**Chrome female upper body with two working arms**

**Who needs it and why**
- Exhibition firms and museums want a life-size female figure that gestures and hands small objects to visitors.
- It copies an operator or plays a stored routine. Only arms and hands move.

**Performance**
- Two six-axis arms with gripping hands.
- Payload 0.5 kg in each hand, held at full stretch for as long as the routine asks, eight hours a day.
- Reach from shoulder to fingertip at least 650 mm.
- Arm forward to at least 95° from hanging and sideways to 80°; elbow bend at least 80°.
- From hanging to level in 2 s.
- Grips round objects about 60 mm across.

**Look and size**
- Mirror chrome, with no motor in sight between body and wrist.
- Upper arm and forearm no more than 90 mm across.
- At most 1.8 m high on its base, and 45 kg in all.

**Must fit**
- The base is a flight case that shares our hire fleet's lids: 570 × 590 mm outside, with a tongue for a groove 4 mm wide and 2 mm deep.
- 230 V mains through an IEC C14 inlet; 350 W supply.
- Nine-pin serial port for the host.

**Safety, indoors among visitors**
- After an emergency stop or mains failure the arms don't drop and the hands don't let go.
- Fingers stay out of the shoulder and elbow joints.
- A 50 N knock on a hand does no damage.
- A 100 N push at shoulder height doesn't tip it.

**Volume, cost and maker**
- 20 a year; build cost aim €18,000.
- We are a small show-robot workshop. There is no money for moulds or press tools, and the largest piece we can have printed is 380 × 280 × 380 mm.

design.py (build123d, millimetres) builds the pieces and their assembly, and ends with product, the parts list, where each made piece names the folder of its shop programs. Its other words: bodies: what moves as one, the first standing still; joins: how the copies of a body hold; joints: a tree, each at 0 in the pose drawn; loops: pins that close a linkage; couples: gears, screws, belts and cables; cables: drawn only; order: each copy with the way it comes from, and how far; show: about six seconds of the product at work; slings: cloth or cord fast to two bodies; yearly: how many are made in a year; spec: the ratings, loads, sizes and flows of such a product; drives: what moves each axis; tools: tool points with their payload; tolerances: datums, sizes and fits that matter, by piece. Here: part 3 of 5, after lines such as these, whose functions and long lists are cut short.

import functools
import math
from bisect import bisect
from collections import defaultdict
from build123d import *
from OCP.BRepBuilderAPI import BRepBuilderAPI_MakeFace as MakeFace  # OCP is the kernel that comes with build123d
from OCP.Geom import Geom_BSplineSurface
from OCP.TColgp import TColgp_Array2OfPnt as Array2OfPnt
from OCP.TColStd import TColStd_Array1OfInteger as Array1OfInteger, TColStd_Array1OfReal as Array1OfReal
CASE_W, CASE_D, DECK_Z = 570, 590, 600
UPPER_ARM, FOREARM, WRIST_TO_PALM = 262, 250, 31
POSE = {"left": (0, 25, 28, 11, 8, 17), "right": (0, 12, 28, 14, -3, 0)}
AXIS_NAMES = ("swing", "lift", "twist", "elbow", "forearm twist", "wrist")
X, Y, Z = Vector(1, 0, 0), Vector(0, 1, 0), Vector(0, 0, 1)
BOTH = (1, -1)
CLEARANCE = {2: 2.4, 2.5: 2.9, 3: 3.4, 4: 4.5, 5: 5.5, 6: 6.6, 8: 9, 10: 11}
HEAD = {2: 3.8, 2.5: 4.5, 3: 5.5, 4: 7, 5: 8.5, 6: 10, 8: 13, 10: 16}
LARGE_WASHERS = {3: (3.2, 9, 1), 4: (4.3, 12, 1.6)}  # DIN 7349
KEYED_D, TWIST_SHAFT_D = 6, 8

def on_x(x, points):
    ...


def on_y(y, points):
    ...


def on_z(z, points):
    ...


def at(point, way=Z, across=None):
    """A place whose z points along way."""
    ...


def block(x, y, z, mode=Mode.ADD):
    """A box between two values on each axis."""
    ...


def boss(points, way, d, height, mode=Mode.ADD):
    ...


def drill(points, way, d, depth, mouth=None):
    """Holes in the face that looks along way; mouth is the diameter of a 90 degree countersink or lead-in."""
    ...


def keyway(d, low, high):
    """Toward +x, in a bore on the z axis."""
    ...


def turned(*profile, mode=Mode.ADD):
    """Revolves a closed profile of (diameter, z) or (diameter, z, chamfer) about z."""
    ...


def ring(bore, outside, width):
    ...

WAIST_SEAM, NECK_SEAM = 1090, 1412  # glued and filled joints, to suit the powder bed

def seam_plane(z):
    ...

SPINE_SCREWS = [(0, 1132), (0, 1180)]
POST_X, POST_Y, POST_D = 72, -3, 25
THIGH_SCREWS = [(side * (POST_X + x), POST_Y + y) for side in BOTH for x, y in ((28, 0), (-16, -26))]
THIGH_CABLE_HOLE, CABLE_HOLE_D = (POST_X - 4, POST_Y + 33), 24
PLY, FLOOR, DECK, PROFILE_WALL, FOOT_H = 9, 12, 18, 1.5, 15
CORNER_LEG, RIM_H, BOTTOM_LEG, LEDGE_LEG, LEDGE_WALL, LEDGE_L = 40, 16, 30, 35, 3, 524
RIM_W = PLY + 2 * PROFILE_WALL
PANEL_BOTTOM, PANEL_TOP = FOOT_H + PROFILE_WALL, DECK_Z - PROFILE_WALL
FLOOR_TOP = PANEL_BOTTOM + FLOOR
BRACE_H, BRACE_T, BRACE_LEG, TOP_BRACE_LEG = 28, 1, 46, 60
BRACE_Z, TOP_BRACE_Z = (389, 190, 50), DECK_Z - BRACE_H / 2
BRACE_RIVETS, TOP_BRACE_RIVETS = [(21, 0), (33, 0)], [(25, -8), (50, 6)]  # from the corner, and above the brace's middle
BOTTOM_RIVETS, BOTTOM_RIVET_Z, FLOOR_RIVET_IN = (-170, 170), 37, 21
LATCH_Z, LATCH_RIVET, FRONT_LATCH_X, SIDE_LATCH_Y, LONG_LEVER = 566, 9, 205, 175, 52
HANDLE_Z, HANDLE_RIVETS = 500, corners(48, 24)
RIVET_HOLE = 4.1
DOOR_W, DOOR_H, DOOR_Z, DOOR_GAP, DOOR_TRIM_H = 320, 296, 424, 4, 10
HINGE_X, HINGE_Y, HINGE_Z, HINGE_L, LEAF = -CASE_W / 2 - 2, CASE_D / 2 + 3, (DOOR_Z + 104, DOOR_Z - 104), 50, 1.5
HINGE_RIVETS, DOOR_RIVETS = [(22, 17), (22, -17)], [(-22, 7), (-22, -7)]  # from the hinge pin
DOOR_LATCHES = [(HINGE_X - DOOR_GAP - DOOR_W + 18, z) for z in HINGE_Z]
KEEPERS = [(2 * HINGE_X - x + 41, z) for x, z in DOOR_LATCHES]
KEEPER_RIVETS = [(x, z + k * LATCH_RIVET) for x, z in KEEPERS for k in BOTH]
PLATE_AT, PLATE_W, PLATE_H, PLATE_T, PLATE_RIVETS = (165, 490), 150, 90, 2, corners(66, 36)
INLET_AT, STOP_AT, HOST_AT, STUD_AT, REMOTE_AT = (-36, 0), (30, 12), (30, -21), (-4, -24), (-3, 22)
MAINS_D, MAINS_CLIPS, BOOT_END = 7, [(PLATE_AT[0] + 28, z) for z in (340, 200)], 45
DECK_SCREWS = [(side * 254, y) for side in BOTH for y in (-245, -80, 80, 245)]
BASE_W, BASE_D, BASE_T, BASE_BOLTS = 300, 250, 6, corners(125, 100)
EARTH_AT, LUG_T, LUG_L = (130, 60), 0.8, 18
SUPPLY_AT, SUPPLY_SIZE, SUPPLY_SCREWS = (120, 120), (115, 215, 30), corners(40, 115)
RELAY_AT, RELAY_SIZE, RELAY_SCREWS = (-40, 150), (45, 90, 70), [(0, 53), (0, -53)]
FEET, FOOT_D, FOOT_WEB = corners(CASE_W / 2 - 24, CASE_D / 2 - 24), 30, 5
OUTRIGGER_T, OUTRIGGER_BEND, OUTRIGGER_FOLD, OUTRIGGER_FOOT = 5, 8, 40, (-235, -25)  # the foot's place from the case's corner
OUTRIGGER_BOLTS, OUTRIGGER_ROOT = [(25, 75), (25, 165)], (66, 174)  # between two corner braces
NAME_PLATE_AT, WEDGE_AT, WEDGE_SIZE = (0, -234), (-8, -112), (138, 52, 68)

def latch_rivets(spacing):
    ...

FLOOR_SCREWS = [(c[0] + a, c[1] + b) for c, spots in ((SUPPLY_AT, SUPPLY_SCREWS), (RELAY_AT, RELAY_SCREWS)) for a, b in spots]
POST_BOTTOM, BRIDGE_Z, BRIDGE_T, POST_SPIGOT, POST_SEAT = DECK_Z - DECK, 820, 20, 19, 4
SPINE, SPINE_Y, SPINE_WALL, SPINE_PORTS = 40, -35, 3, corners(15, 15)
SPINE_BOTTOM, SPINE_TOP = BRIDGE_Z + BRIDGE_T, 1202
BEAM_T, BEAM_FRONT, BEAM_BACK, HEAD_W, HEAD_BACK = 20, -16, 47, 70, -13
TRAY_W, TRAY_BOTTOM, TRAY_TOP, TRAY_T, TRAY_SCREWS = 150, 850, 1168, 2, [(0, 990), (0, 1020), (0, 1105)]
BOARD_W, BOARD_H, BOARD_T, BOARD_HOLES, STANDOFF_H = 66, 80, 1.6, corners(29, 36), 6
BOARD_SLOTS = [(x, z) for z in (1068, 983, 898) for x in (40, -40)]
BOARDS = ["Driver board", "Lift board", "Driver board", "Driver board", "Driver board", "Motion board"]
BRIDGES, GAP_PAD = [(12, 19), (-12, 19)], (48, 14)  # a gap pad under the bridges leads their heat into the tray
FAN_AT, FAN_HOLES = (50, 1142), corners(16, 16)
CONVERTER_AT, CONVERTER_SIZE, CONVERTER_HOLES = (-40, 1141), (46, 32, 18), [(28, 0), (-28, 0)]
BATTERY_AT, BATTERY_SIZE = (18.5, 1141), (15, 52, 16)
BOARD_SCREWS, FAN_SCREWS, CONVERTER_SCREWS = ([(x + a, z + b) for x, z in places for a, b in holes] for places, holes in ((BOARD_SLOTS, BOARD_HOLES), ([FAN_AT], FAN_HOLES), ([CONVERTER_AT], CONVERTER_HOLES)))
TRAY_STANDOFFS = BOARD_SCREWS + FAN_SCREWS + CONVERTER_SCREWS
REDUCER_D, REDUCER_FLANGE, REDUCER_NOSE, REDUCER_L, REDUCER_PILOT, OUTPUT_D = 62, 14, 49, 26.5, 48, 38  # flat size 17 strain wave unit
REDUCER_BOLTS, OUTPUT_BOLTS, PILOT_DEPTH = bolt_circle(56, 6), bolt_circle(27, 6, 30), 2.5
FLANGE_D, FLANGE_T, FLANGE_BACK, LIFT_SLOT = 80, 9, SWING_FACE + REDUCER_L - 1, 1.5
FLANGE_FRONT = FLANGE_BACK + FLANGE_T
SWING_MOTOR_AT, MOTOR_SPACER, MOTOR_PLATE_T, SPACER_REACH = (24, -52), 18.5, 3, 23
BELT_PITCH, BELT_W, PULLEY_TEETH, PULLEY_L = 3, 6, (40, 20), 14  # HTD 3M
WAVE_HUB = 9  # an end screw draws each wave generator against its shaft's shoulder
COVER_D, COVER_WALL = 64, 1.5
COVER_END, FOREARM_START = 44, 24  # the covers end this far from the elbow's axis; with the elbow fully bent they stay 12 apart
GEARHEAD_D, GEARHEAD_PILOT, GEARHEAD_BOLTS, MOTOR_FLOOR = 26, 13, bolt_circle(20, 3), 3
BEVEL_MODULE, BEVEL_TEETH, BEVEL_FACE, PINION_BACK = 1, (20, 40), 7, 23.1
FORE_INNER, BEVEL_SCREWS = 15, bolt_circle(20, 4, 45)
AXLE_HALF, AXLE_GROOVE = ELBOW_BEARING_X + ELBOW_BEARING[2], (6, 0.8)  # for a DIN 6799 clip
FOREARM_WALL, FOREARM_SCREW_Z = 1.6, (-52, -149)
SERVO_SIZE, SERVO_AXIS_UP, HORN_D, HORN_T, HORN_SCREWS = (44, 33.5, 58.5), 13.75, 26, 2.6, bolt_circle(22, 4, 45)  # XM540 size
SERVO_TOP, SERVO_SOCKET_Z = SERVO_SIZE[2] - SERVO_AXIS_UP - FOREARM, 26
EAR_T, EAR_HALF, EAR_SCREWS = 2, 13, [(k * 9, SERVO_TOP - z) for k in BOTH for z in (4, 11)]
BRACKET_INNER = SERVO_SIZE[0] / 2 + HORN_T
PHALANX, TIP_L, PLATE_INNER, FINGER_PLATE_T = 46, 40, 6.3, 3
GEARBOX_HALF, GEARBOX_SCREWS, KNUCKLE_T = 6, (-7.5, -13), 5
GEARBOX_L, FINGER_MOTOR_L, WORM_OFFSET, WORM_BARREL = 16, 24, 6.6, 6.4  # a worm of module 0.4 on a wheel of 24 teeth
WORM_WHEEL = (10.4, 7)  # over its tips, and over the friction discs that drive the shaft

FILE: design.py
def make_reducer_housing():
    with BuildPart() as part:
        turned((43.4, -2), (REDUCER_PILOT - 0.02, -2), (REDUCER_PILOT - 0.02, 0), (REDUCER_D, 0), (REDUCER_D, REDUCER_FLANGE), (REDUCER_NOSE, REDUCER_FLANGE), (REDUCER_NOSE, 25),
               (OUTPUT_D + 0.06, 25), (OUTPUT_D + 0.06, REDUCER_FLANGE), (43.4, REDUCER_FLANGE))
        drill(on_z(REDUCER_FLANGE, REDUCER_BOLTS), Z, CLEARANCE[3], REDUCER_FLANGE)
    return part.part


def make_reducer_output():
    """The flexspline cup with the output flange; the wave generator's screw goes in through its middle."""
    with BuildPart() as part:
        turned((10, REDUCER_L), (OUTPUT_D - 0.02, REDUCER_L, 0.3), (OUTPUT_D - 0.02, 13.9), (43.2, 13.9), (43.2, 0.5), (41.6, 0.5), (41.6, 12.5), (10, 12.5))
        drill(on_z(REDUCER_L, OUTPUT_BOLTS), Z, 4, 9)
    return part.part


def make_wave_generator():
    with BuildPart() as part:
        turned((0, 0), (14, 0), (14, 1), (41.5, 1), (41.5, 7), (14, 7), (14, WAVE_HUB), (0, WAVE_HUB))
        with BuildSketch():
            Circle(3)
        extrude(amount=1, mode=Mode.SUBTRACT)
        with BuildSketch():
            Circle(3)
            with Locations((3.5, 0)):
                Rectangle(2, 6, mode=Mode.SUBTRACT)
        extrude(amount=WAVE_HUB, mode=Mode.SUBTRACT)
    return part.part


def pulley_radius(teeth):
    return teeth * BELT_PITCH / math.pi / 2 - 0.38


def pulley(teeth, open_end=False):
    """Flanged, with its hub toward +z and a set screw hole toward +x; an open end slides into the belt."""
    d = 2 * pulley_radius(teeth)
    end = [(d, 0, 0.5)] if open_end else [(d + 4, 0), (d + 4, 0.7), (d, 0.7)]
    with BuildPart() as part:
        turned((6, 0), *end, (d, 7.3), (d + 4, 7.3), (d + 4, 8), (14, 8), (14, PULLEY_L), (6, PULLEY_L))
        with BuildSketch(Plane.XY.offset(7.3)):
            with PolarLocations(d / 2 - 0.3, teeth):
                Circle(0.9)
        extrude(amount=-7.3 if open_end else -6.6, mode=Mode.SUBTRACT)
        drill([(7, 0, 11)], X, 3, 5)
    return part.part


def make_large_pulley():
    return pulley(PULLEY_TEETH[0])


def make_small_pulley():
    return pulley(PULLEY_TEETH[1], open_end=True)


def make_belt():
    span, (large, small) = math.hypot(*SWING_MOTOR_AT), map(pulley_radius, PULLEY_TEETH)
    wrap = math.degrees(math.acos((large - small) / span))
    with BuildPart() as part:
        for grow, mode in ((1.3, Mode.ADD), (0, Mode.SUBTRACT)):
            with BuildSketch():
                with BuildLine():
                    a = CenterArc((0, 0), large + grow, wrap, 360 - 2 * wrap)
                    b = CenterArc((span, 0), small + grow, -wrap, 2 * wrap)
                    Line(a @ 1, b @ 0)
                    Line(b @ 1, a @ 0)
                make_face()
            extrude(amount=BELT_W, mode=mode)
    return part.part


def bevel_gear(teeth, mate, back, hub_d, bore, phase):
    """A straight bevel gear with its apex at the origin and its back face at z = back."""
    m, cone = BEVEL_MODULE, math.atan2(teeth, mate)
    reach, virtual = m * math.hypot(teeth, mate) / 2, m * teeth / 2 / math.cos(cone)
    toe, pressure = 1 - BEVEL_FACE / reach, math.radians(20)
    involute = lambda angle: math.tan(angle) - angle
    rise = lambda h: (reach * math.sin(cone) + h * math.cos(cone), reach * math.cos(cone) - h * math.sin(cone))
    flank = []
    for h in (-1.5 * m, -0.5 * m, 0, 0.5 * m, 0.95 * m):
        half = (math.pi * m / 4 - 0.06) / virtual + involute(pressure) - involute(math.acos(min(virtual * math.cos(pressure) / (virtual + h), 1)))
        flank.append(Vector(rise(h)[0], half * (virtual + h), rise(h)[1]))
    heel = flank + [Vector(p.X, -p.Y, p.Z) for p in flank[::-1]]
    tooth = Solid.make_loft([Wire.make_polygon([p * k for p in heel]) for k in (toe + 0.002, 0.998)], ruled=True)
    (r, z), (inner_r, inner_z), (outer_r, outer_z) = rise(-1.3 * m), rise(-2.6 * m), rise(-2.6 * m)
    with BuildPart() as gear:
        turned((bore, inner_z * toe), (2 * inner_r * toe, inner_z * toe), (2 * r * toe, z * toe), (2 * r, z), (2 * outer_r, outer_z), (hub_d, outer_z + 0.01), (hub_d, back), (bore, back))
        add([tooth.rotate(Axis.Z, phase + 360 * k / teeth) for k in range(teeth)])
    return gear.part


def make_bevel_pinion():
    blank = bevel_gear(*BEVEL_TEETH, PINION_BACK, GEARHEAD_PILOT - 0.6, KEYED_D, 0)
    with BuildPart() as gear:
        add(blank)
        keyway(KEYED_D, 0, PINION_BACK)
    return gear.part


def make_bevel_wheel():
    blank = bevel_gear(*BEVEL_TEETH[::-1], FORE_INNER, 34, 8, 180 / BEVEL_TEETH[1])
    with BuildPart() as gear:
        add(blank)
        drill(on_z(FORE_INNER, BEVEL_SCREWS), Z, 3, 9)
    return gear.part


SERVO_SCREWS = [(y, z + FOREARM) for y, z in EAR_SCREWS]


def make_servo():
    """About the wrist's axis, which is x."""
    with BuildPart() as servo:
        with BuildSketch(Plane.YZ):
            with Locations((0, SERVO_SIZE[2] / 2 - SERVO_AXIS_UP)):
                RectangleRounded(*SERVO_SIZE[1:], 2)
            chamfer_d = 7
            with Locations(*((k * SERVO_SIZE[1] / 2, -SERVO_AXIS_UP) for k in BOTH)):
                Rectangle(chamfer_d, chamfer_d, rotation=45, mode=Mode.SUBTRACT)
        extrude(amount=SERVO_SIZE[0] / 2, both=True)
        drill([(SERVO_SIZE[0] / 2, 0, 0)], X, 8.06, SERVO_SIZE[0])
        for side in BOTH:
            drill(on_x(side * SERVO_SIZE[0] / 2, SERVO_SCREWS), X * side, 2.5, 6)
            block((-6, 6), (side * (SERVO_SIZE[1] / 2 - 4), side * SERVO_SIZE[1]), (SERVO_SOCKET_Z - 3, SERVO_SOCKET_Z + 3), Mode.SUBTRACT)  # the bus sockets
    return servo.part


def make_servo_horn():
    with BuildPart() as horn:
        boss([(-BRACKET_INNER, 0, 0)], X, 8, 2 * BRACKET_INNER)
        for side in BOTH:
            boss([(side * BRACKET_INNER, 0, 0)], X * -side, HORN_D, HORN_T - 0.1)
            drill(on_x(side * BRACKET_INNER, HORN_SCREWS), X * side, 2.5, HORN_T)
    return horn.part


def make_finger_gearmotor():
    """Spur stages lead from the motor over to the worm, which lies beside the wheel. The mounting holes stay behind the wheel's room."""
    with BuildPart() as case:
        Cylinder(GEARBOX_HALF, 2 * GEARBOX_HALF)
        block((-GEARBOX_L, 0), (-GEARBOX_HALF, GEARBOX_HALF), (-GEARBOX_HALF, GEARBOX_HALF))
        boss([(-GEARBOX_L, WORM_OFFSET, 0)], X, WORM_BARREL, GEARBOX_L + 4.5)
        boss([(-GEARBOX_L, 0, 0)], -X, 2 * GEARBOX_HALF - 0.1, FINGER_MOTOR_L)
        drill([(0, 0, GEARBOX_HALF)], Z, 4.06, 2 * GEARBOX_HALF)
        Cylinder(WORM_WHEEL[0] / 2 + 0.1, WORM_WHEEL[1] + 0.2, mode=Mode.SUBTRACT)
        drill([(x, -GEARBOX_HALF, 0) for x in GEARBOX_SCREWS], -Y, 2, 3.8)
    return case.part


def make_finger_gearmotor_shaft():
    end = PLATE_INNER + FINGER_PLATE_T
    with BuildPart() as part:
        Cylinder(2, 2 * end)
        Cylinder(WORM_WHEEL[0] / 2, WORM_WHEEL[1])
        for side in BOTH:
            block((-2, 2), (-2, -1.5), (side * PLATE_INNER, side * end), Mode.SUBTRACT)
    return part.part


# ---------------------------------------------------------------- bought gaiters, drawn as they sit
CLOTH = 0.8
# The crests of the shoulder gaiters, outward and up from the shoulder's centre, and where the cuff ends down the arm.
SHOULDER_FOLDS = [(-25, 55), (-3, 47), (20, 40), (38, 24), (47, 2)]
LAST_FOLDS = {"left": ([(53, -19)], 46, 52), "right": ([(55, -26), (60, -52)], 70, 93)}
FOLD_DEPTH, FOLD_HALF, FOLD_SHIFT, HEM_PLAY = 7, 54, 2, 0.05
ARMPIT_FOLD, ELBOW_BACK_SWELL = 9, 5  # deeper pleats on the sides that lengthen, for the joints' whole ranges


def pleated(sections):
    """Cloth through oval sections: (one end, the other end, half width across y)."""
    def oval(a, b, half, inset):
        plane = Plane((a + b) / 2, x_dir=b - a, z_dir=(b - a).cross(Y))
        return Wire([Edge.make_ellipse((b - a).length / 2 - inset, half - inset, plane)])
    with BuildPart() as gaiter:
        for inset, mode in ((0, Mode.ADD), (CLOTH, Mode.SUBTRACT)):
            add(Solid.make_loft([oval(*section, inset) for section in sections], ruled=True), mode=mode)
    return gaiter.part


def across_arm(angle, z, radius, swell=0):
    """The section at height z of a limb that hangs from the origin, turned outward by angle; it swells on the side left behind."""
    middle, side = Vector(-z * math.sin(math.radians(angle)), 0, z * math.cos(math.radians(angle))), Vector(math.cos(math.radians(angle)), 0, math.sin(math.radians(angle)))
    return middle - side * (radius + swell + 0.001), middle + side * (radius + 0.001), radius + swell / 10


def shoulder_gaiter(side):
    lift, (last, cuff, hem) = POSE[side][1], LAST_FOLDS[side]
    crests, r = [Vector(x, 0, z) for x, z in SHOULDER_FOLDS + last], FLANGE_D / 2 + CLOTH + HEM_PLAY
    collar = [(Vector(x, 0, -r - 0.001), Vector(x, 0, r + 0.001), r) for x in (FLANGE_BACK + 4, FLANGE_FRONT + 0.5)]
    cuffs = [across_arm(lift, -z, COVER_D / 2 + CLOTH + HEM_PLAY) for z in (cuff, hem)]
    start, end, shift, folds = Vector(FLANGE_FRONT + 2, 0, -43.5), cuffs[0][0] - X, Y * FOLD_SHIFT, []
    for k, crest in enumerate(crests):
        armpit = start + (end - start) * (k / len(crests))
        folds.append((armpit + (armpit - crest).normalized() * ARMPIT_FOLD + shift, crest + shift, FOLD_HALF - 2 * max(k - 3, 0)))
        if k + 1 < len(crests):
            pit, between = start + (end - start) * ((k + 0.5) / len(crests)), (crest + crests[k + 1]) / 2
            folds.append((pit + shift, between + (pit - between).normalized() * FOLD_DEPTH + shift, FOLD_HALF - 5 - 2 * max(k - 4, 0)))
    return pleated(collar + folds + cuffs)


def make_left_shoulder_gaiter():
    return shoulder_gaiter("left")


def make_right_shoulder_gaiter():
    return shoulder_gaiter("right")


def elbow_gaiter(side):
    """About the elbow's centre, bent toward +x. Its top hem lies outside the cover, clear of the fork that twists in there."""
    bend, folds, start, end = POSE[side][3], 6, COVER_END - 2, 2 - FOREARM_START
    top = [across_arm(0, z, COVER_D / 2 + CLOTH + HEM_PLAY) for z in (COVER_END + 5, COVER_END - 0.3)]
    bottom = [across_arm(bend, -z, COVER_D / 2 - FOREARM_WALL - HEM_PLAY) for z in (FOREARM_START - 0.3, FOREARM_START + 4)]
    steps = [k / (2 * folds) for k in range(2 * folds + 1)]
    middle = [across_arm(bend * t, start + (end - start) * t, *((35, ELBOW_BACK_SWELL) if k % 2 else (31.5,))) for k, t in enumerate(steps)]
    return pleated(top + middle + bottom)


def make_left_elbow_gaiter():
    return elbow_gaiter("left")


def make_right_elbow_gaiter():
    return elbow_gaiter("right")

# ---------------------------------------------------------------- standard parts
def screw(kind, d, length):
    key = {2: 1.5, 2.5: 2, 3: 2.5, 4: 3, 5: 4, 6: 5, 8: 6, 10: 8}.get(d, 2) * (1 if kind == "cap" else 0.8)
    with BuildPart() as part:
        tip = [(0, -length), (d, -length, 0.12 * d)]
        if kind == "cap":
            top = d
            turned(*tip, (d, 0), (HEAD[d], 0), (HEAD[d], top, 0.1 * d), (0, top))
        elif kind == "countersunk":
            top = 0
            turned(*tip, (d, -0.62 * d), (2.24 * d, 0), (0, 0))
        elif kind == "button":
            top = 0.55 * d
            turned(*tip, (d, 0), (1.9 * d, 0), (1.9 * d, 0.1 * d), (1.5 * d, 0.38 * d), (0.8 * d, top), (0, top))
        elif kind == "tapping":
            top = 0.8 * d
            turned((0, -length), (0.2 * d, -length), (d, 0.8 * d - length), (d, 0), (1.9 * d, 0), (1.9 * d, top, 0.3 * d), (0, top))
        else:
            top, key = 0, d / 2
            turned(*tip, (d, 0), (0, 0))
        with BuildSketch(Plane.XY.offset(top)):
            RegularPolygon(key / 2, 6, major_radius=False)
        extrude(amount=-0.4 * d, mode=Mode.SUBTRACT)
    return part.part


def rivet(grip):
    with BuildPart() as part:
        with BuildSketch(Plane.XZ):
            with BuildLine():
                Polyline((3.5, 0), (2, 0), (2, -grip), (3.5, -grip))
                RadiusArc((3.5, -grip), (0, -grip - 2.4), 3.752)
                Line((0, -grip - 2.4), (0, 2.4))
                RadiusArc((0, 2.4), (3.5, 0), 3.752)
            make_face()
        revolve(axis=Axis.Z)
    return part.part


def dowel(d, length):
    with BuildPart() as part:
        turned((0, 0), (d, 0, 0.1 * d), (d, length, 0.1 * d), (0, length))
    return part.part


def inner_ring(bore, outside, width):
    return ring(bore, bore + 0.325 * (outside - bore), width)


def outer_ring(bore, outside, width, flange=False):
    """With the balls and shields, which stand back from its faces."""
    race, land = bore + 0.325 * (outside - bore) + 0.06, outside - 0.3 * (outside - bore)
    with BuildPart() as part:
        turned((race, 0.3), (land, 0.3), (land, 0), *([(outside + 2, 0), (outside + 2, 1.1), (outside, 1.1)] if flange else [(outside, 0)]), (outside, width), (land, width), (land, width - 0.3), (race, width - 0.3))
    return part.part


ELBOW_CLIP, WRIST_CLIP, CLIP_TAB, CLIP_REACH = 8, 5, 1.5, 5


def cable_clip(d, hole=CLEARANCE[3]):
    """About its screw; the cables run along y."""
    with BuildPart() as part:
        block((-3.5, d / 2 + CLIP_REACH), (-4, 4), (0, CLIP_TAB))
        boss([(d / 2 + CLIP_REACH, -4, d / 2 + 1.1)], Y, d + 2, 8)
        drill([(d / 2 + CLIP_REACH, 4, d / 2 + 1.1)], Y, d, 8)
        drill([(0, 0, CLIP_TAB)], Z, hole, CLIP_TAB)
    return part.part


def make_earth_nut():
    with BuildPart() as part:
        with BuildSketch():
            RegularPolygon(3.5, 6, major_radius=False)
            Circle(2, mode=Mode.SUBTRACT)
        extrude(amount=3.2)
    return part.part


def axle_clip():
    with BuildPart() as part:
        add(ring(AXLE_GROOVE[0], 12, 0.7))
        block((0, 6), (-2.6, 2.6), (0, 0.7), Mode.SUBTRACT)
    return part.part


def clinch_nut():
    with BuildPart() as part:
        turned((5, -0.9), (6.4, -0.9), (6.4, 0), (8.7, 0), (8.7, 2), (5, 2))
    return part.part


def make_insert():
    with BuildPart() as part:
        turned((4, 0), (5, 0), (5, -6), (4, -6))
    return part.part


# ---------------------------------------------------------------- where each copy goes, and in which order
PLACES, BODIES, STANDARD = defaultdict(list), defaultdict(list, frame=[]), {}
JOINS, JOINTS, COUPLES, LOOPS, DRIVES, TOOLS, SLINGS, CABLES = [], [], [], [], [], [], [], []
WORLD = Location()
SCREW_KINDS = {"cap": ("Cap screw", "ISO4762 M"), "countersunk": ("Countersunk screw", "ISO10642 M"), "button": ("Button screw", "ISO7380 M"),
               "set": ("Set screw", "ISO4026 M"), "tapping": ("Tapping screw", "TAPPING ")}


class Mount:
    """A frame on a moving body, in which copies are placed and their ways in are given."""

    def __init__(self, where=WORLD, body="frame"):
        self.where, self.body = where, body

    def moved(self, by, body=None):
        return Mount(self.where * by, body or self.body)

    def point(self, *p):
        return [round(v, 3) for v in (self.where * Pos(*p)).position]

    def way(self, v):
        return [round(c, 5) for c in (self.where * Pos(v)).position - self.where.position]

    def place(self, name, where=WORLD):
        PLACES[name].append(self.where * where)
        BODIES[self.body].append(f"{name}-{len(PLACES[name])}")
        return BODIES[self.body][-1]

    def put(self, names, way, travel):
        return {"put": [names] if isinstance(names, str) else list(names), "from": self.way(way), "travel": travel}

    def put_along(self, name, *moves):
        return {"put": [name], "path": [self.way(move) for move in moves]}

    def standard(self, name, bought, shape, where):
        STANDARD[name] = (bought, shape)
        return self.place(name, where)

    def screws(self, kind, d, length, points, way, travel=None, locked=False):
        label, norm = SCREW_KINDS[kind]
        name = f"{label} {'' if kind == 'tapping' else 'M'}{d}x{length}" + ", thread lock" * (locked or kind in ("button", "set"))
        return self.put([self.standard(name, f"{norm}{d}x{length}", lambda: screw(kind, d, length), at(p, way)) for p in points], way, travel or length + 2)

    def rivets(self, grip, points, way):
        return self.put([self.standard(f"Rivet 4x{grip:g}", f"RIVET 4x{grip:g}", lambda: rivet(grip), at(p, way)) for p in points], way, grip + 4)

    def dowel(self, d, length, point, way, into, stop=False):
        label, bought, how = ("Stop pin", "hardened dowel pin ISO 8734 ", "glue") if stop else ("Dowel", "ISO2338 ", "press")
        name = self.standard(f"{label} {d}x{length}", f"{bought}{d}x{length}", lambda: dowel(d, length), at(point, way))
        join(how, name, *into)  # every pin is wetted with retaining compound; the m6 of a pressed one is drawn at its nominal size
        return name

    def clip(self, d, point, way, toward):
        name = self.standard(f"Cable clip {d}", f"nylon P-clip {d} mm", lambda: cable_clip(d), at(point, way, toward))
        return [self.put(name, way, 10), self.screws("button", 3, 6, [Vector(point) + way * CLIP_TAB], way)]

    def washers(self, d, points, way, travel):
        bore, outside, thick = LARGE_WASHERS[d]
        return self.put([self.standard(f"Large washer M{d}", f"thick steel washer DIN 7349, {bore} x {outside} x {thick}", lambda: ring(*LARGE_WASHERS[d]), at(p, way)) for p in points], way, travel)

    def end_screw(self):
        """For a wave generator on z = 0."""
        return [self.washers(3, [Z * WAVE_HUB], Z, 22), self.screws("cap", 3, 8, [Z * (WAVE_HUB + LARGE_WASHERS[3][2])], Z, 28, locked=True)]

    def buffer(self, d, length, point, way, pin):
        name = self.standard(f"Stop buffer {d}", f"rubber sleeve {d} x {d + 2} x {length}", lambda: ring(d, d + 2, length), at(point, way))
        join("glue", name, pin)
        return self.put(name, way, length + 2)

    def inserts(self, points, way, into):
        names = [self.standard("Insert M4", "INSERT M4x6", make_insert, at(p, way)) for p in points]
        for name in names:
            join("press", name, into)
        return self.put(names, way, 8)

    def bearing(self, code, size, where, inner_body, outer_body, flange=False):
        bought = f"BEARING {code}" if code == "696" else f"ball bearing {code} ZZ, {size[0]} x {size[1]} x {size[2]}"
        return [Mount(self.where, inner_body).standard(f"Bearing {code} inner ring", bought, lambda: inner_ring(*size), where),
                Mount(self.where, outer_body).standard(f"Bearing {code} outer ring", bought, lambda: outer_ring(*size, flange), where)]

    def hinge(self, name, moves, point, axis, limits=None, now=0, **more):
        JOINTS.append({"name": name, "type": "hinge", "on": self.body, "moves": moves, "at": self.point(point), "axis": self.way(axis),
                       **({"range": [v - now for v in limits]} if limits else {}), **more})


def join(how, name, *others):
    JOINS.extend([name, other, how] for other in others)


def angles(side, *values):
    return {f"{side} {name}": value for name, value in zip(AXIS_NAMES, values)}


def first(*names):
    return {"put": list(names)}


def group(name, *steps):
    return {"group": name, "steps": list(steps)}


def drive(joint, by, rated, peak, speed, brake=False):
    DRIVES.append({"joint": joint, "by": by, "rated": rated, "peak": peak, "speed": speed, "brake": brake})


def earthing(point, fastener):
    return [point.put(point.place(name, Pos(0, 0, k * LUG_T)), Z, 14) for k, name in enumerate(("Earth lock washer", "Earth lug", fastener))]


def build_case():
    ground, inside = Mount(), PROFILE_WALL + PLY
    sizes = [(CASE_W, CASE_D), (CASE_D, CASE_W)] * 2
    walls = [ground.moved(Rot(0, 0, 90 * k) * Pos(0, -depth / 2, 0)) for k, (_, depth) in enumerate(sizes)]
    floor = ground.place("Floor", Pos(0, 0, FLOOR_TOP))
    steps = [first(floor)]
    for wall, kind, name in zip(walls, ("Front", "Side") * 2, ("Front", "Side", "Rear", "Side")):
        panel = wall.place(f"{name} panel", Pos(0, PROFILE_WALL, 0))
        join("glue", panel, floor)
        steps += [wall.put(wall.place(f"{kind} angle", at((0, 0, FOOT_H), X, Y)), -Z, 40), wall.put(panel, Z, 600),
                  wall.rivets(inside, [(a, 0, BOTTOM_RIVET_Z) for a in BOTTOM_RIVETS], -Y), wall.rivets(FLOOR + PROFILE_WALL, [(a, FLOOR_RIVET_IN, FOOT_H) for a in BOTTOM_RIVETS], -Z)]
    for wall, (width, _), kind, name in zip(walls, sizes, ("Front", "Side") * 2, ("Corner", "Corner", "Corner", "Hinge")):
        steps += [wall.put(wall.place(f"{name} angle", Pos(-width / 2, 0, 0)), -X - Y, 50), wall.put(wall.place(f"{kind} rim", Pos(0, RIM_W / 2, DECK_Z)), Z, 25)]
    for wall, (width, _) in zip(walls, sizes):
        corner, ((a, b), (c, d)) = wall.moved(Pos(-width / 2, 0, 0)), TOP_BRACE_RIVETS
        steps.append(corner.put([corner.place("Top brace", Pos(0, 0, TOP_BRACE_Z)), *(corner.place("Brace", Pos(0, 0, z)) for z in BRACE_Z)], -X - Y, 70))
        spots = [(u, z + v) for z in BRACE_Z for u, v in BRACE_RIVETS] + [(a, TOP_BRACE_Z + b)]
        for on, way in ((on_y, -Y), (on_x, -X)):
            steps += [corner.rivets(BRACE_T + inside, on(-BRACE_T, spots), way), corner.rivets(BRACE_T + RIM_W, on(-BRACE_T, [(c, TOP_BRACE_Z + d)]), way)]
    for wall, (width, _), panel in zip(walls, sizes, ("Front panel-1", "Side panel-1", "Rear panel-1", "Side panel-2")):
        corner = wall.moved(Pos(-width / 2, 0, 0))
        backing = corner.place("Outrigger backing")
        join("glue", backing, panel)
        steps.append(corner.put(backing, Y, 40))
    on_panel = lambda x, z: at((x, PROFILE_WALL, z), -Y, X)
    steps += [walls[0].put([walls[0].place("Front latch", on_panel(k * FRONT_LATCH_X, LATCH_Z)) for k in BOTH], -Y, 20), walls[0].rivets(LEAF + PLY, on_y(0, latch_rivets(FRONT_LATCH_X)), -Y)]
    for k, wall in enumerate(walls[1::2], 1):
        ledge = wall.place("Ledge", at((0, inside, DECK_Z - DECK), X, -Z))
        nuts = [wall.standard("Clinch nut M5", "CLINCH M5", clinch_nut, at((y, CASE_W / 2 - x, DECK_Z - DECK - LEDGE_WALL), -Z)) for x, y in DECK_SCREWS if x > 0]
        join("press", ledge, *nuts)
        handle, handle_rivets = wall.place("Handle", on_panel(0, HANDLE_Z)), wall.rivets(LEAF + PLY, [(a, 0, HANDLE_Z + b) for a, b in HANDLE_RIVETS], -Y)
        for name in handle_rivets["put"]:
            join("stake", name, handle)
        steps += [group(f"ledge {k}", first(ledge), wall.put(nuts, -Z, 5)), wall.put(f"@ledge {k}", Y, 50),
                  wall.put([*(wall.place("Open latch", on_panel(k * SIDE_LATCH_Y, LATCH_Z)) for k in BOTH), handle], -Y, 20),
                  wall.rivets(LEAF + PLY + LEDGE_WALL, on_y(0, latch_rivets(SIDE_LATCH_Y)), -Y), handle_rivets]
    feet = [ground.place("Foot", Pos(x, y, PANEL_BOTTOM)) for x, y in FEET]
    steps += [ground.put(feet, -Z, 20), ground.screws("tapping", 4.2, 16, on_z(PANEL_BOTTOM - FOOT_WEB, FEET), -Z, 30)]

    door = Mount(body="door")
    panel = door.place("Door", Pos(HINGE_X, CASE_D / 2, 0))
    trims = [door.place("Door trim", at((HINGE_X - DOOR_GAP - DOOR_W / 2, (CASE_D - PLY) / 2, DOOR_Z + k * (DOOR_H / 2 + PROFILE_WALL)), Z * -k, X)) for k in BOTH]
    join("glue", panel, *trims)
    leaves = [[ground.place("Hinge fixed leaf", Pos(HINGE_X, HINGE_Y, z)), door.place("Hinge moving leaf", Pos(HINGE_X, HINGE_Y, z))] for z in HINGE_Z]
    steps += [*(ground.put(pair, Y, 20) for pair in leaves), ground.rivets(LEAF + inside, [(HINGE_X + a, CASE_D / 2 + LEAF, z + b) for z in HINGE_Z for a, b in HINGE_RIVETS], Y),
              group("door", first(panel), *(door.put(trim, Z * k, 12) for trim, k in zip(trims, BOTH))),
              door.put("@door", -X, 60), door.rivets(LEAF + PLY, [(HINGE_X + a, CASE_D / 2 + LEAF, z + b) for z in HINGE_Z for a, b in DOOR_RIVETS], Y),
              door.put([door.place("Latch", at((x, CASE_D / 2 - PLY, z), -Y, Z)) for x, z in DOOR_LATCHES], -Y, 20),
              door.rivets(LEAF + PLY, [(x, CASE_D / 2 - PLY - LEAF, z + k * LATCH_RIVET) for x, z in DOOR_LATCHES for k in BOTH], -Y),
              ground.put([ground.place("Keeper", at((x, CASE_D / 2 - PROFILE_WALL, z), Y, X)) for x, z in KEEPERS], Y, 20), ground.rivets(LEAF + PLY, on_y(CASE_D / 2 - PROFILE_WALL + LEAF, KEEPER_RIVETS), Y)]
    ground.hinge("door", "door", (HINGE_X, HINGE_Y, DOOR_Z), -Z, (-20, 180), holds_by="hand")

    rear = ground.moved(at((PLATE_AT[0], CASE_D / 2 - PROFILE_WALL, PLATE_AT[1]), Y, -X))
    plate = rear.place("Connector plate")
    fittings = [rear.place(name, Pos(*spot, PLATE_T)) for name, spot in (("Mains inlet", INLET_AT), ("Emergency stop button", STOP_AT), ("Host port", HOST_AT), ("Stop socket", REMOTE_AT))]
    join("snap", plate, *fittings)
    boot, tie = (rear.place(name, Pos(*INLET_AT, PLATE_T)) for name in ("Inlet boot", "Boot clamp"))
    join("press", boot, fittings[0])
    join("tie", tie, boot)
    lining = CASE_D / 2 - inside
    clips = [ground.standard(f"Cable clip {MAINS_D}", f"nylon P-clip {MAINS_D} mm", lambda: cable_clip(MAINS_D, RIVET_HOLE), at(p, -Y, X)) for p in on_y(lining, MAINS_CLIPS)]
    stud = rear.standard("Earth stud", "STUD M4x12", lambda: dowel(4, 12), at((*STUD_AT, PLATE_T), -Z))
    join("press", stud, plate)
    steps += [group("connector plate", first(plate), rear.put(stud, Z, 14), *earthing(rear.moved(at((*STUD_AT, 0), -Z, Y)), "Earth nut")), rear.put("@connector plate", Z, 20), rear.rivets(PLATE_T + PLY, on_z(PLATE_T, PLATE_RIVETS), Z), rear.put(fittings, Z, 50),
              rear.put(boot, -Z, 25), {"put": [tie], "in_place": "tied"}, ground.put(clips, -Y, 15), ground.rivets(CLIP_TAB + PLY, on_y(lining + PLY, MAINS_CLIPS), Y),
              ground.put([ground.place("Power supply", Pos(*SUPPLY_AT, FLOOR_TOP)), ground.place("Safety relay", Pos(*RELAY_AT, FLOOR_TOP))], Z, 100),
              ground.put(ground.place("Terminal cover", Pos(*SUPPLY_AT, FLOOR_TOP)), Z, 50),
              ground.screws("tapping", 3.5, 13, [(x, y, FLOOR_TOP + LEAF * (2 if y > SUPPLY_AT[1] + SUPPLY_SIZE[1] / 2 else 1)) for x, y in FLOOR_SCREWS], Z)]
    return steps


def build_outriggers():
    """They go on last, where the figure is shown, and come off for transport."""
    steps, foot = [], Vector(*OUTRIGGER_FOOT, PANEL_BOTTOM)
    for k, (width, depth) in enumerate([(CASE_W, CASE_D), (CASE_D, CASE_W)] * 2, 1):
        corner = Mount(Rot(0, 0, 90 * (k - 1)) * Pos(-width / 2, -depth / 2, 0))
        steps += [group(f"outrigger {k}", first(corner.place("Outrigger")), corner.put(corner.place("Foot", Pos(*foot)), -Z, 20),
                        corner.screws("cap", 4, 10, [foot - Z * FOOT_WEB], -Z, 30, locked=True)),
                  corner.put(f"@outrigger {k}", -Y, 60), corner.screws("cap", 6, 25, on_y(-OUTRIGGER_T, OUTRIGGER_BOLTS), -Y)]
    return steps


def build_figure():
    ground, posts, under = Mount(), [(POST_X, POST_Y), (-POST_X, POST_Y)], DECK_Z - DECK - BASE_T
    deck, hip = ground.place("Deck", Pos(0, 0, DECK_Z)), ground.place("Hip shell")
    name_plate = ground.place("Name plate", Pos(*NAME_PLATE_AT, DECK_Z))
    join("glue", name_plate, deck)
    base, grommet = ground.place("Base plate", Pos(0, 0, under)), ground.place("Base grommet", Pos(*THIGH_CABLE_HOLE, under))
    join("glue", grommet, base)
    steps = [group("hip", first(hip), ground.inserts(on_z(DECK_Z, THIGH_SCREWS), -Z, hip)),
             group("deck", first(deck), ground.put([ground.place("Deck insert", Pos(x, y, DECK_Z - DECK)) for x, y in BASE_BOLTS], -Z, 16),
                   ground.put(base, -Z, 20), ground.put(grommet, -Z, 10), ground.screws("cap", 8, 16, on_z(under, BASE_BOLTS), -Z, locked=True),
                   *earthing(ground.moved(at((*EARTH_AT, under), -Z, X)), "Earth screw"),
                   ground.put([ground.place("Thigh post", Pos(x, y, POST_BOTTOM)) for x, y in posts], Z, 30), ground.screws("cap", 10, 25, on_z(under, posts), -Z, locked=True),
                   ground.put("@hip", Z, 240), ground.screws("cap", 4, 30, on_z(under, THIGH_SCREWS), -Z), ground.put(name_plate, Z, 10)),
             ground.put("@deck", Z, 60), ground.screws("countersunk", 5, 25, on_z(DECK_Z, DECK_SCREWS), Z)]

    tray = ground.moved(at((0, SPINE_Y + SPINE / 2, 0), Y, -X))
    sheet = tray.place("Tray")
    standoffs = [tray.standard("Standoff", "STANDOFF M3x8", lambda: ring(3, 4.2, TRAY_T + STANDOFF_H), Pos(x, y, 0)) for x, y in TRAY_STANDOFFS]
    join("press", sheet, *standoffs)
    pads = [tray.place("Thermal pad", Pos(x, y + BRIDGES[0][1], TRAY_T)) for x, y in BOARD_SLOTS[:-1]]
    battery = tray.place("Encoder battery", Pos(*BATTERY_AT, TRAY_T))
    join("glue", sheet, *pads, battery)
    raised = tray.moved(Pos(0, 0, TRAY_T + STANDOFF_H))
    carried = [raised.place(name, Pos(*spot)) for name, spot in zip([*BOARDS, "Fan", "Converter"], [*BOARD_SLOTS, FAN_AT, CONVERTER_AT])]
    ports = [(x, SPINE_Y + y) for x, y in SPINE_PORTS]
    steps += [group("tray", first(sheet), tray.put(standoffs, -Z, 12), tray.put([*pads, battery], Z, 10), tray.put(carried, Z, 20), raised.screws("cap", 3, 6, on_z(BOARD_T, BOARD_SCREWS), Z),
                    raised.screws("cap", 3, 16, on_z(10, FAN_SCREWS), Z), raised.screws("button", 3, 6, on_z(2, CONVERTER_SCREWS), Z)),
              group("spine", first(ground.place("Spine", Pos(0, SPINE_Y, SPINE_BOTTOM))), ground.put(ground.place("Pelvis bridge", Pos(0, 0, BRIDGE_Z)), -Z, 20),
                    ground.screws("cap", 5, 25, on_z(BRIDGE_Z + 6, ports), -Z, 35), ground.put(ground.place("Spine head", Pos(0, 0, SPINE_TOP)), Z, 20),
                    ground.screws("cap", 5, 30, on_z(SPINE_TOP + BEAM_T, ports), Z)),
              ground.put("@spine", Z, 160), ground.screws("cap", 10, 35, on_z(SPINE_BOTTOM, posts), Z),
              ground.put_along("@tray", Y * 6, Z * 130), tray.screws("button", 3, 6, on_z(TRAY_T, TRAY_SCREWS), Z)]

    waist, bust, head = (ground.place(name) for name in ("Waist shell", "Chest shell", "Head shell"))
    join("glue", bust, waist, head)
    steps += [group("torso", first(bust), ground.inserts(on_y(SPINE_Y - SPINE / 2, SPINE_SCREWS), Y, bust), ground.put(waist, -Z, 20), ground.put(head, seam_plane(NECK_SEAM).z_dir, 20)),
              ground.put("@torso", Z, 300), ground.washers(4, on_y(SPINE_Y - SPINE / 2 + SPINE_WALL, SPINE_SCREWS), Y, 42),
              ground.screws("cap", 4, 10, on_y(SPINE_Y - SPINE / 2 + SPINE_WALL + LARGE_WASHERS[4][2], SPINE_SCREWS), Y, 50, locked=True)]
    return steps
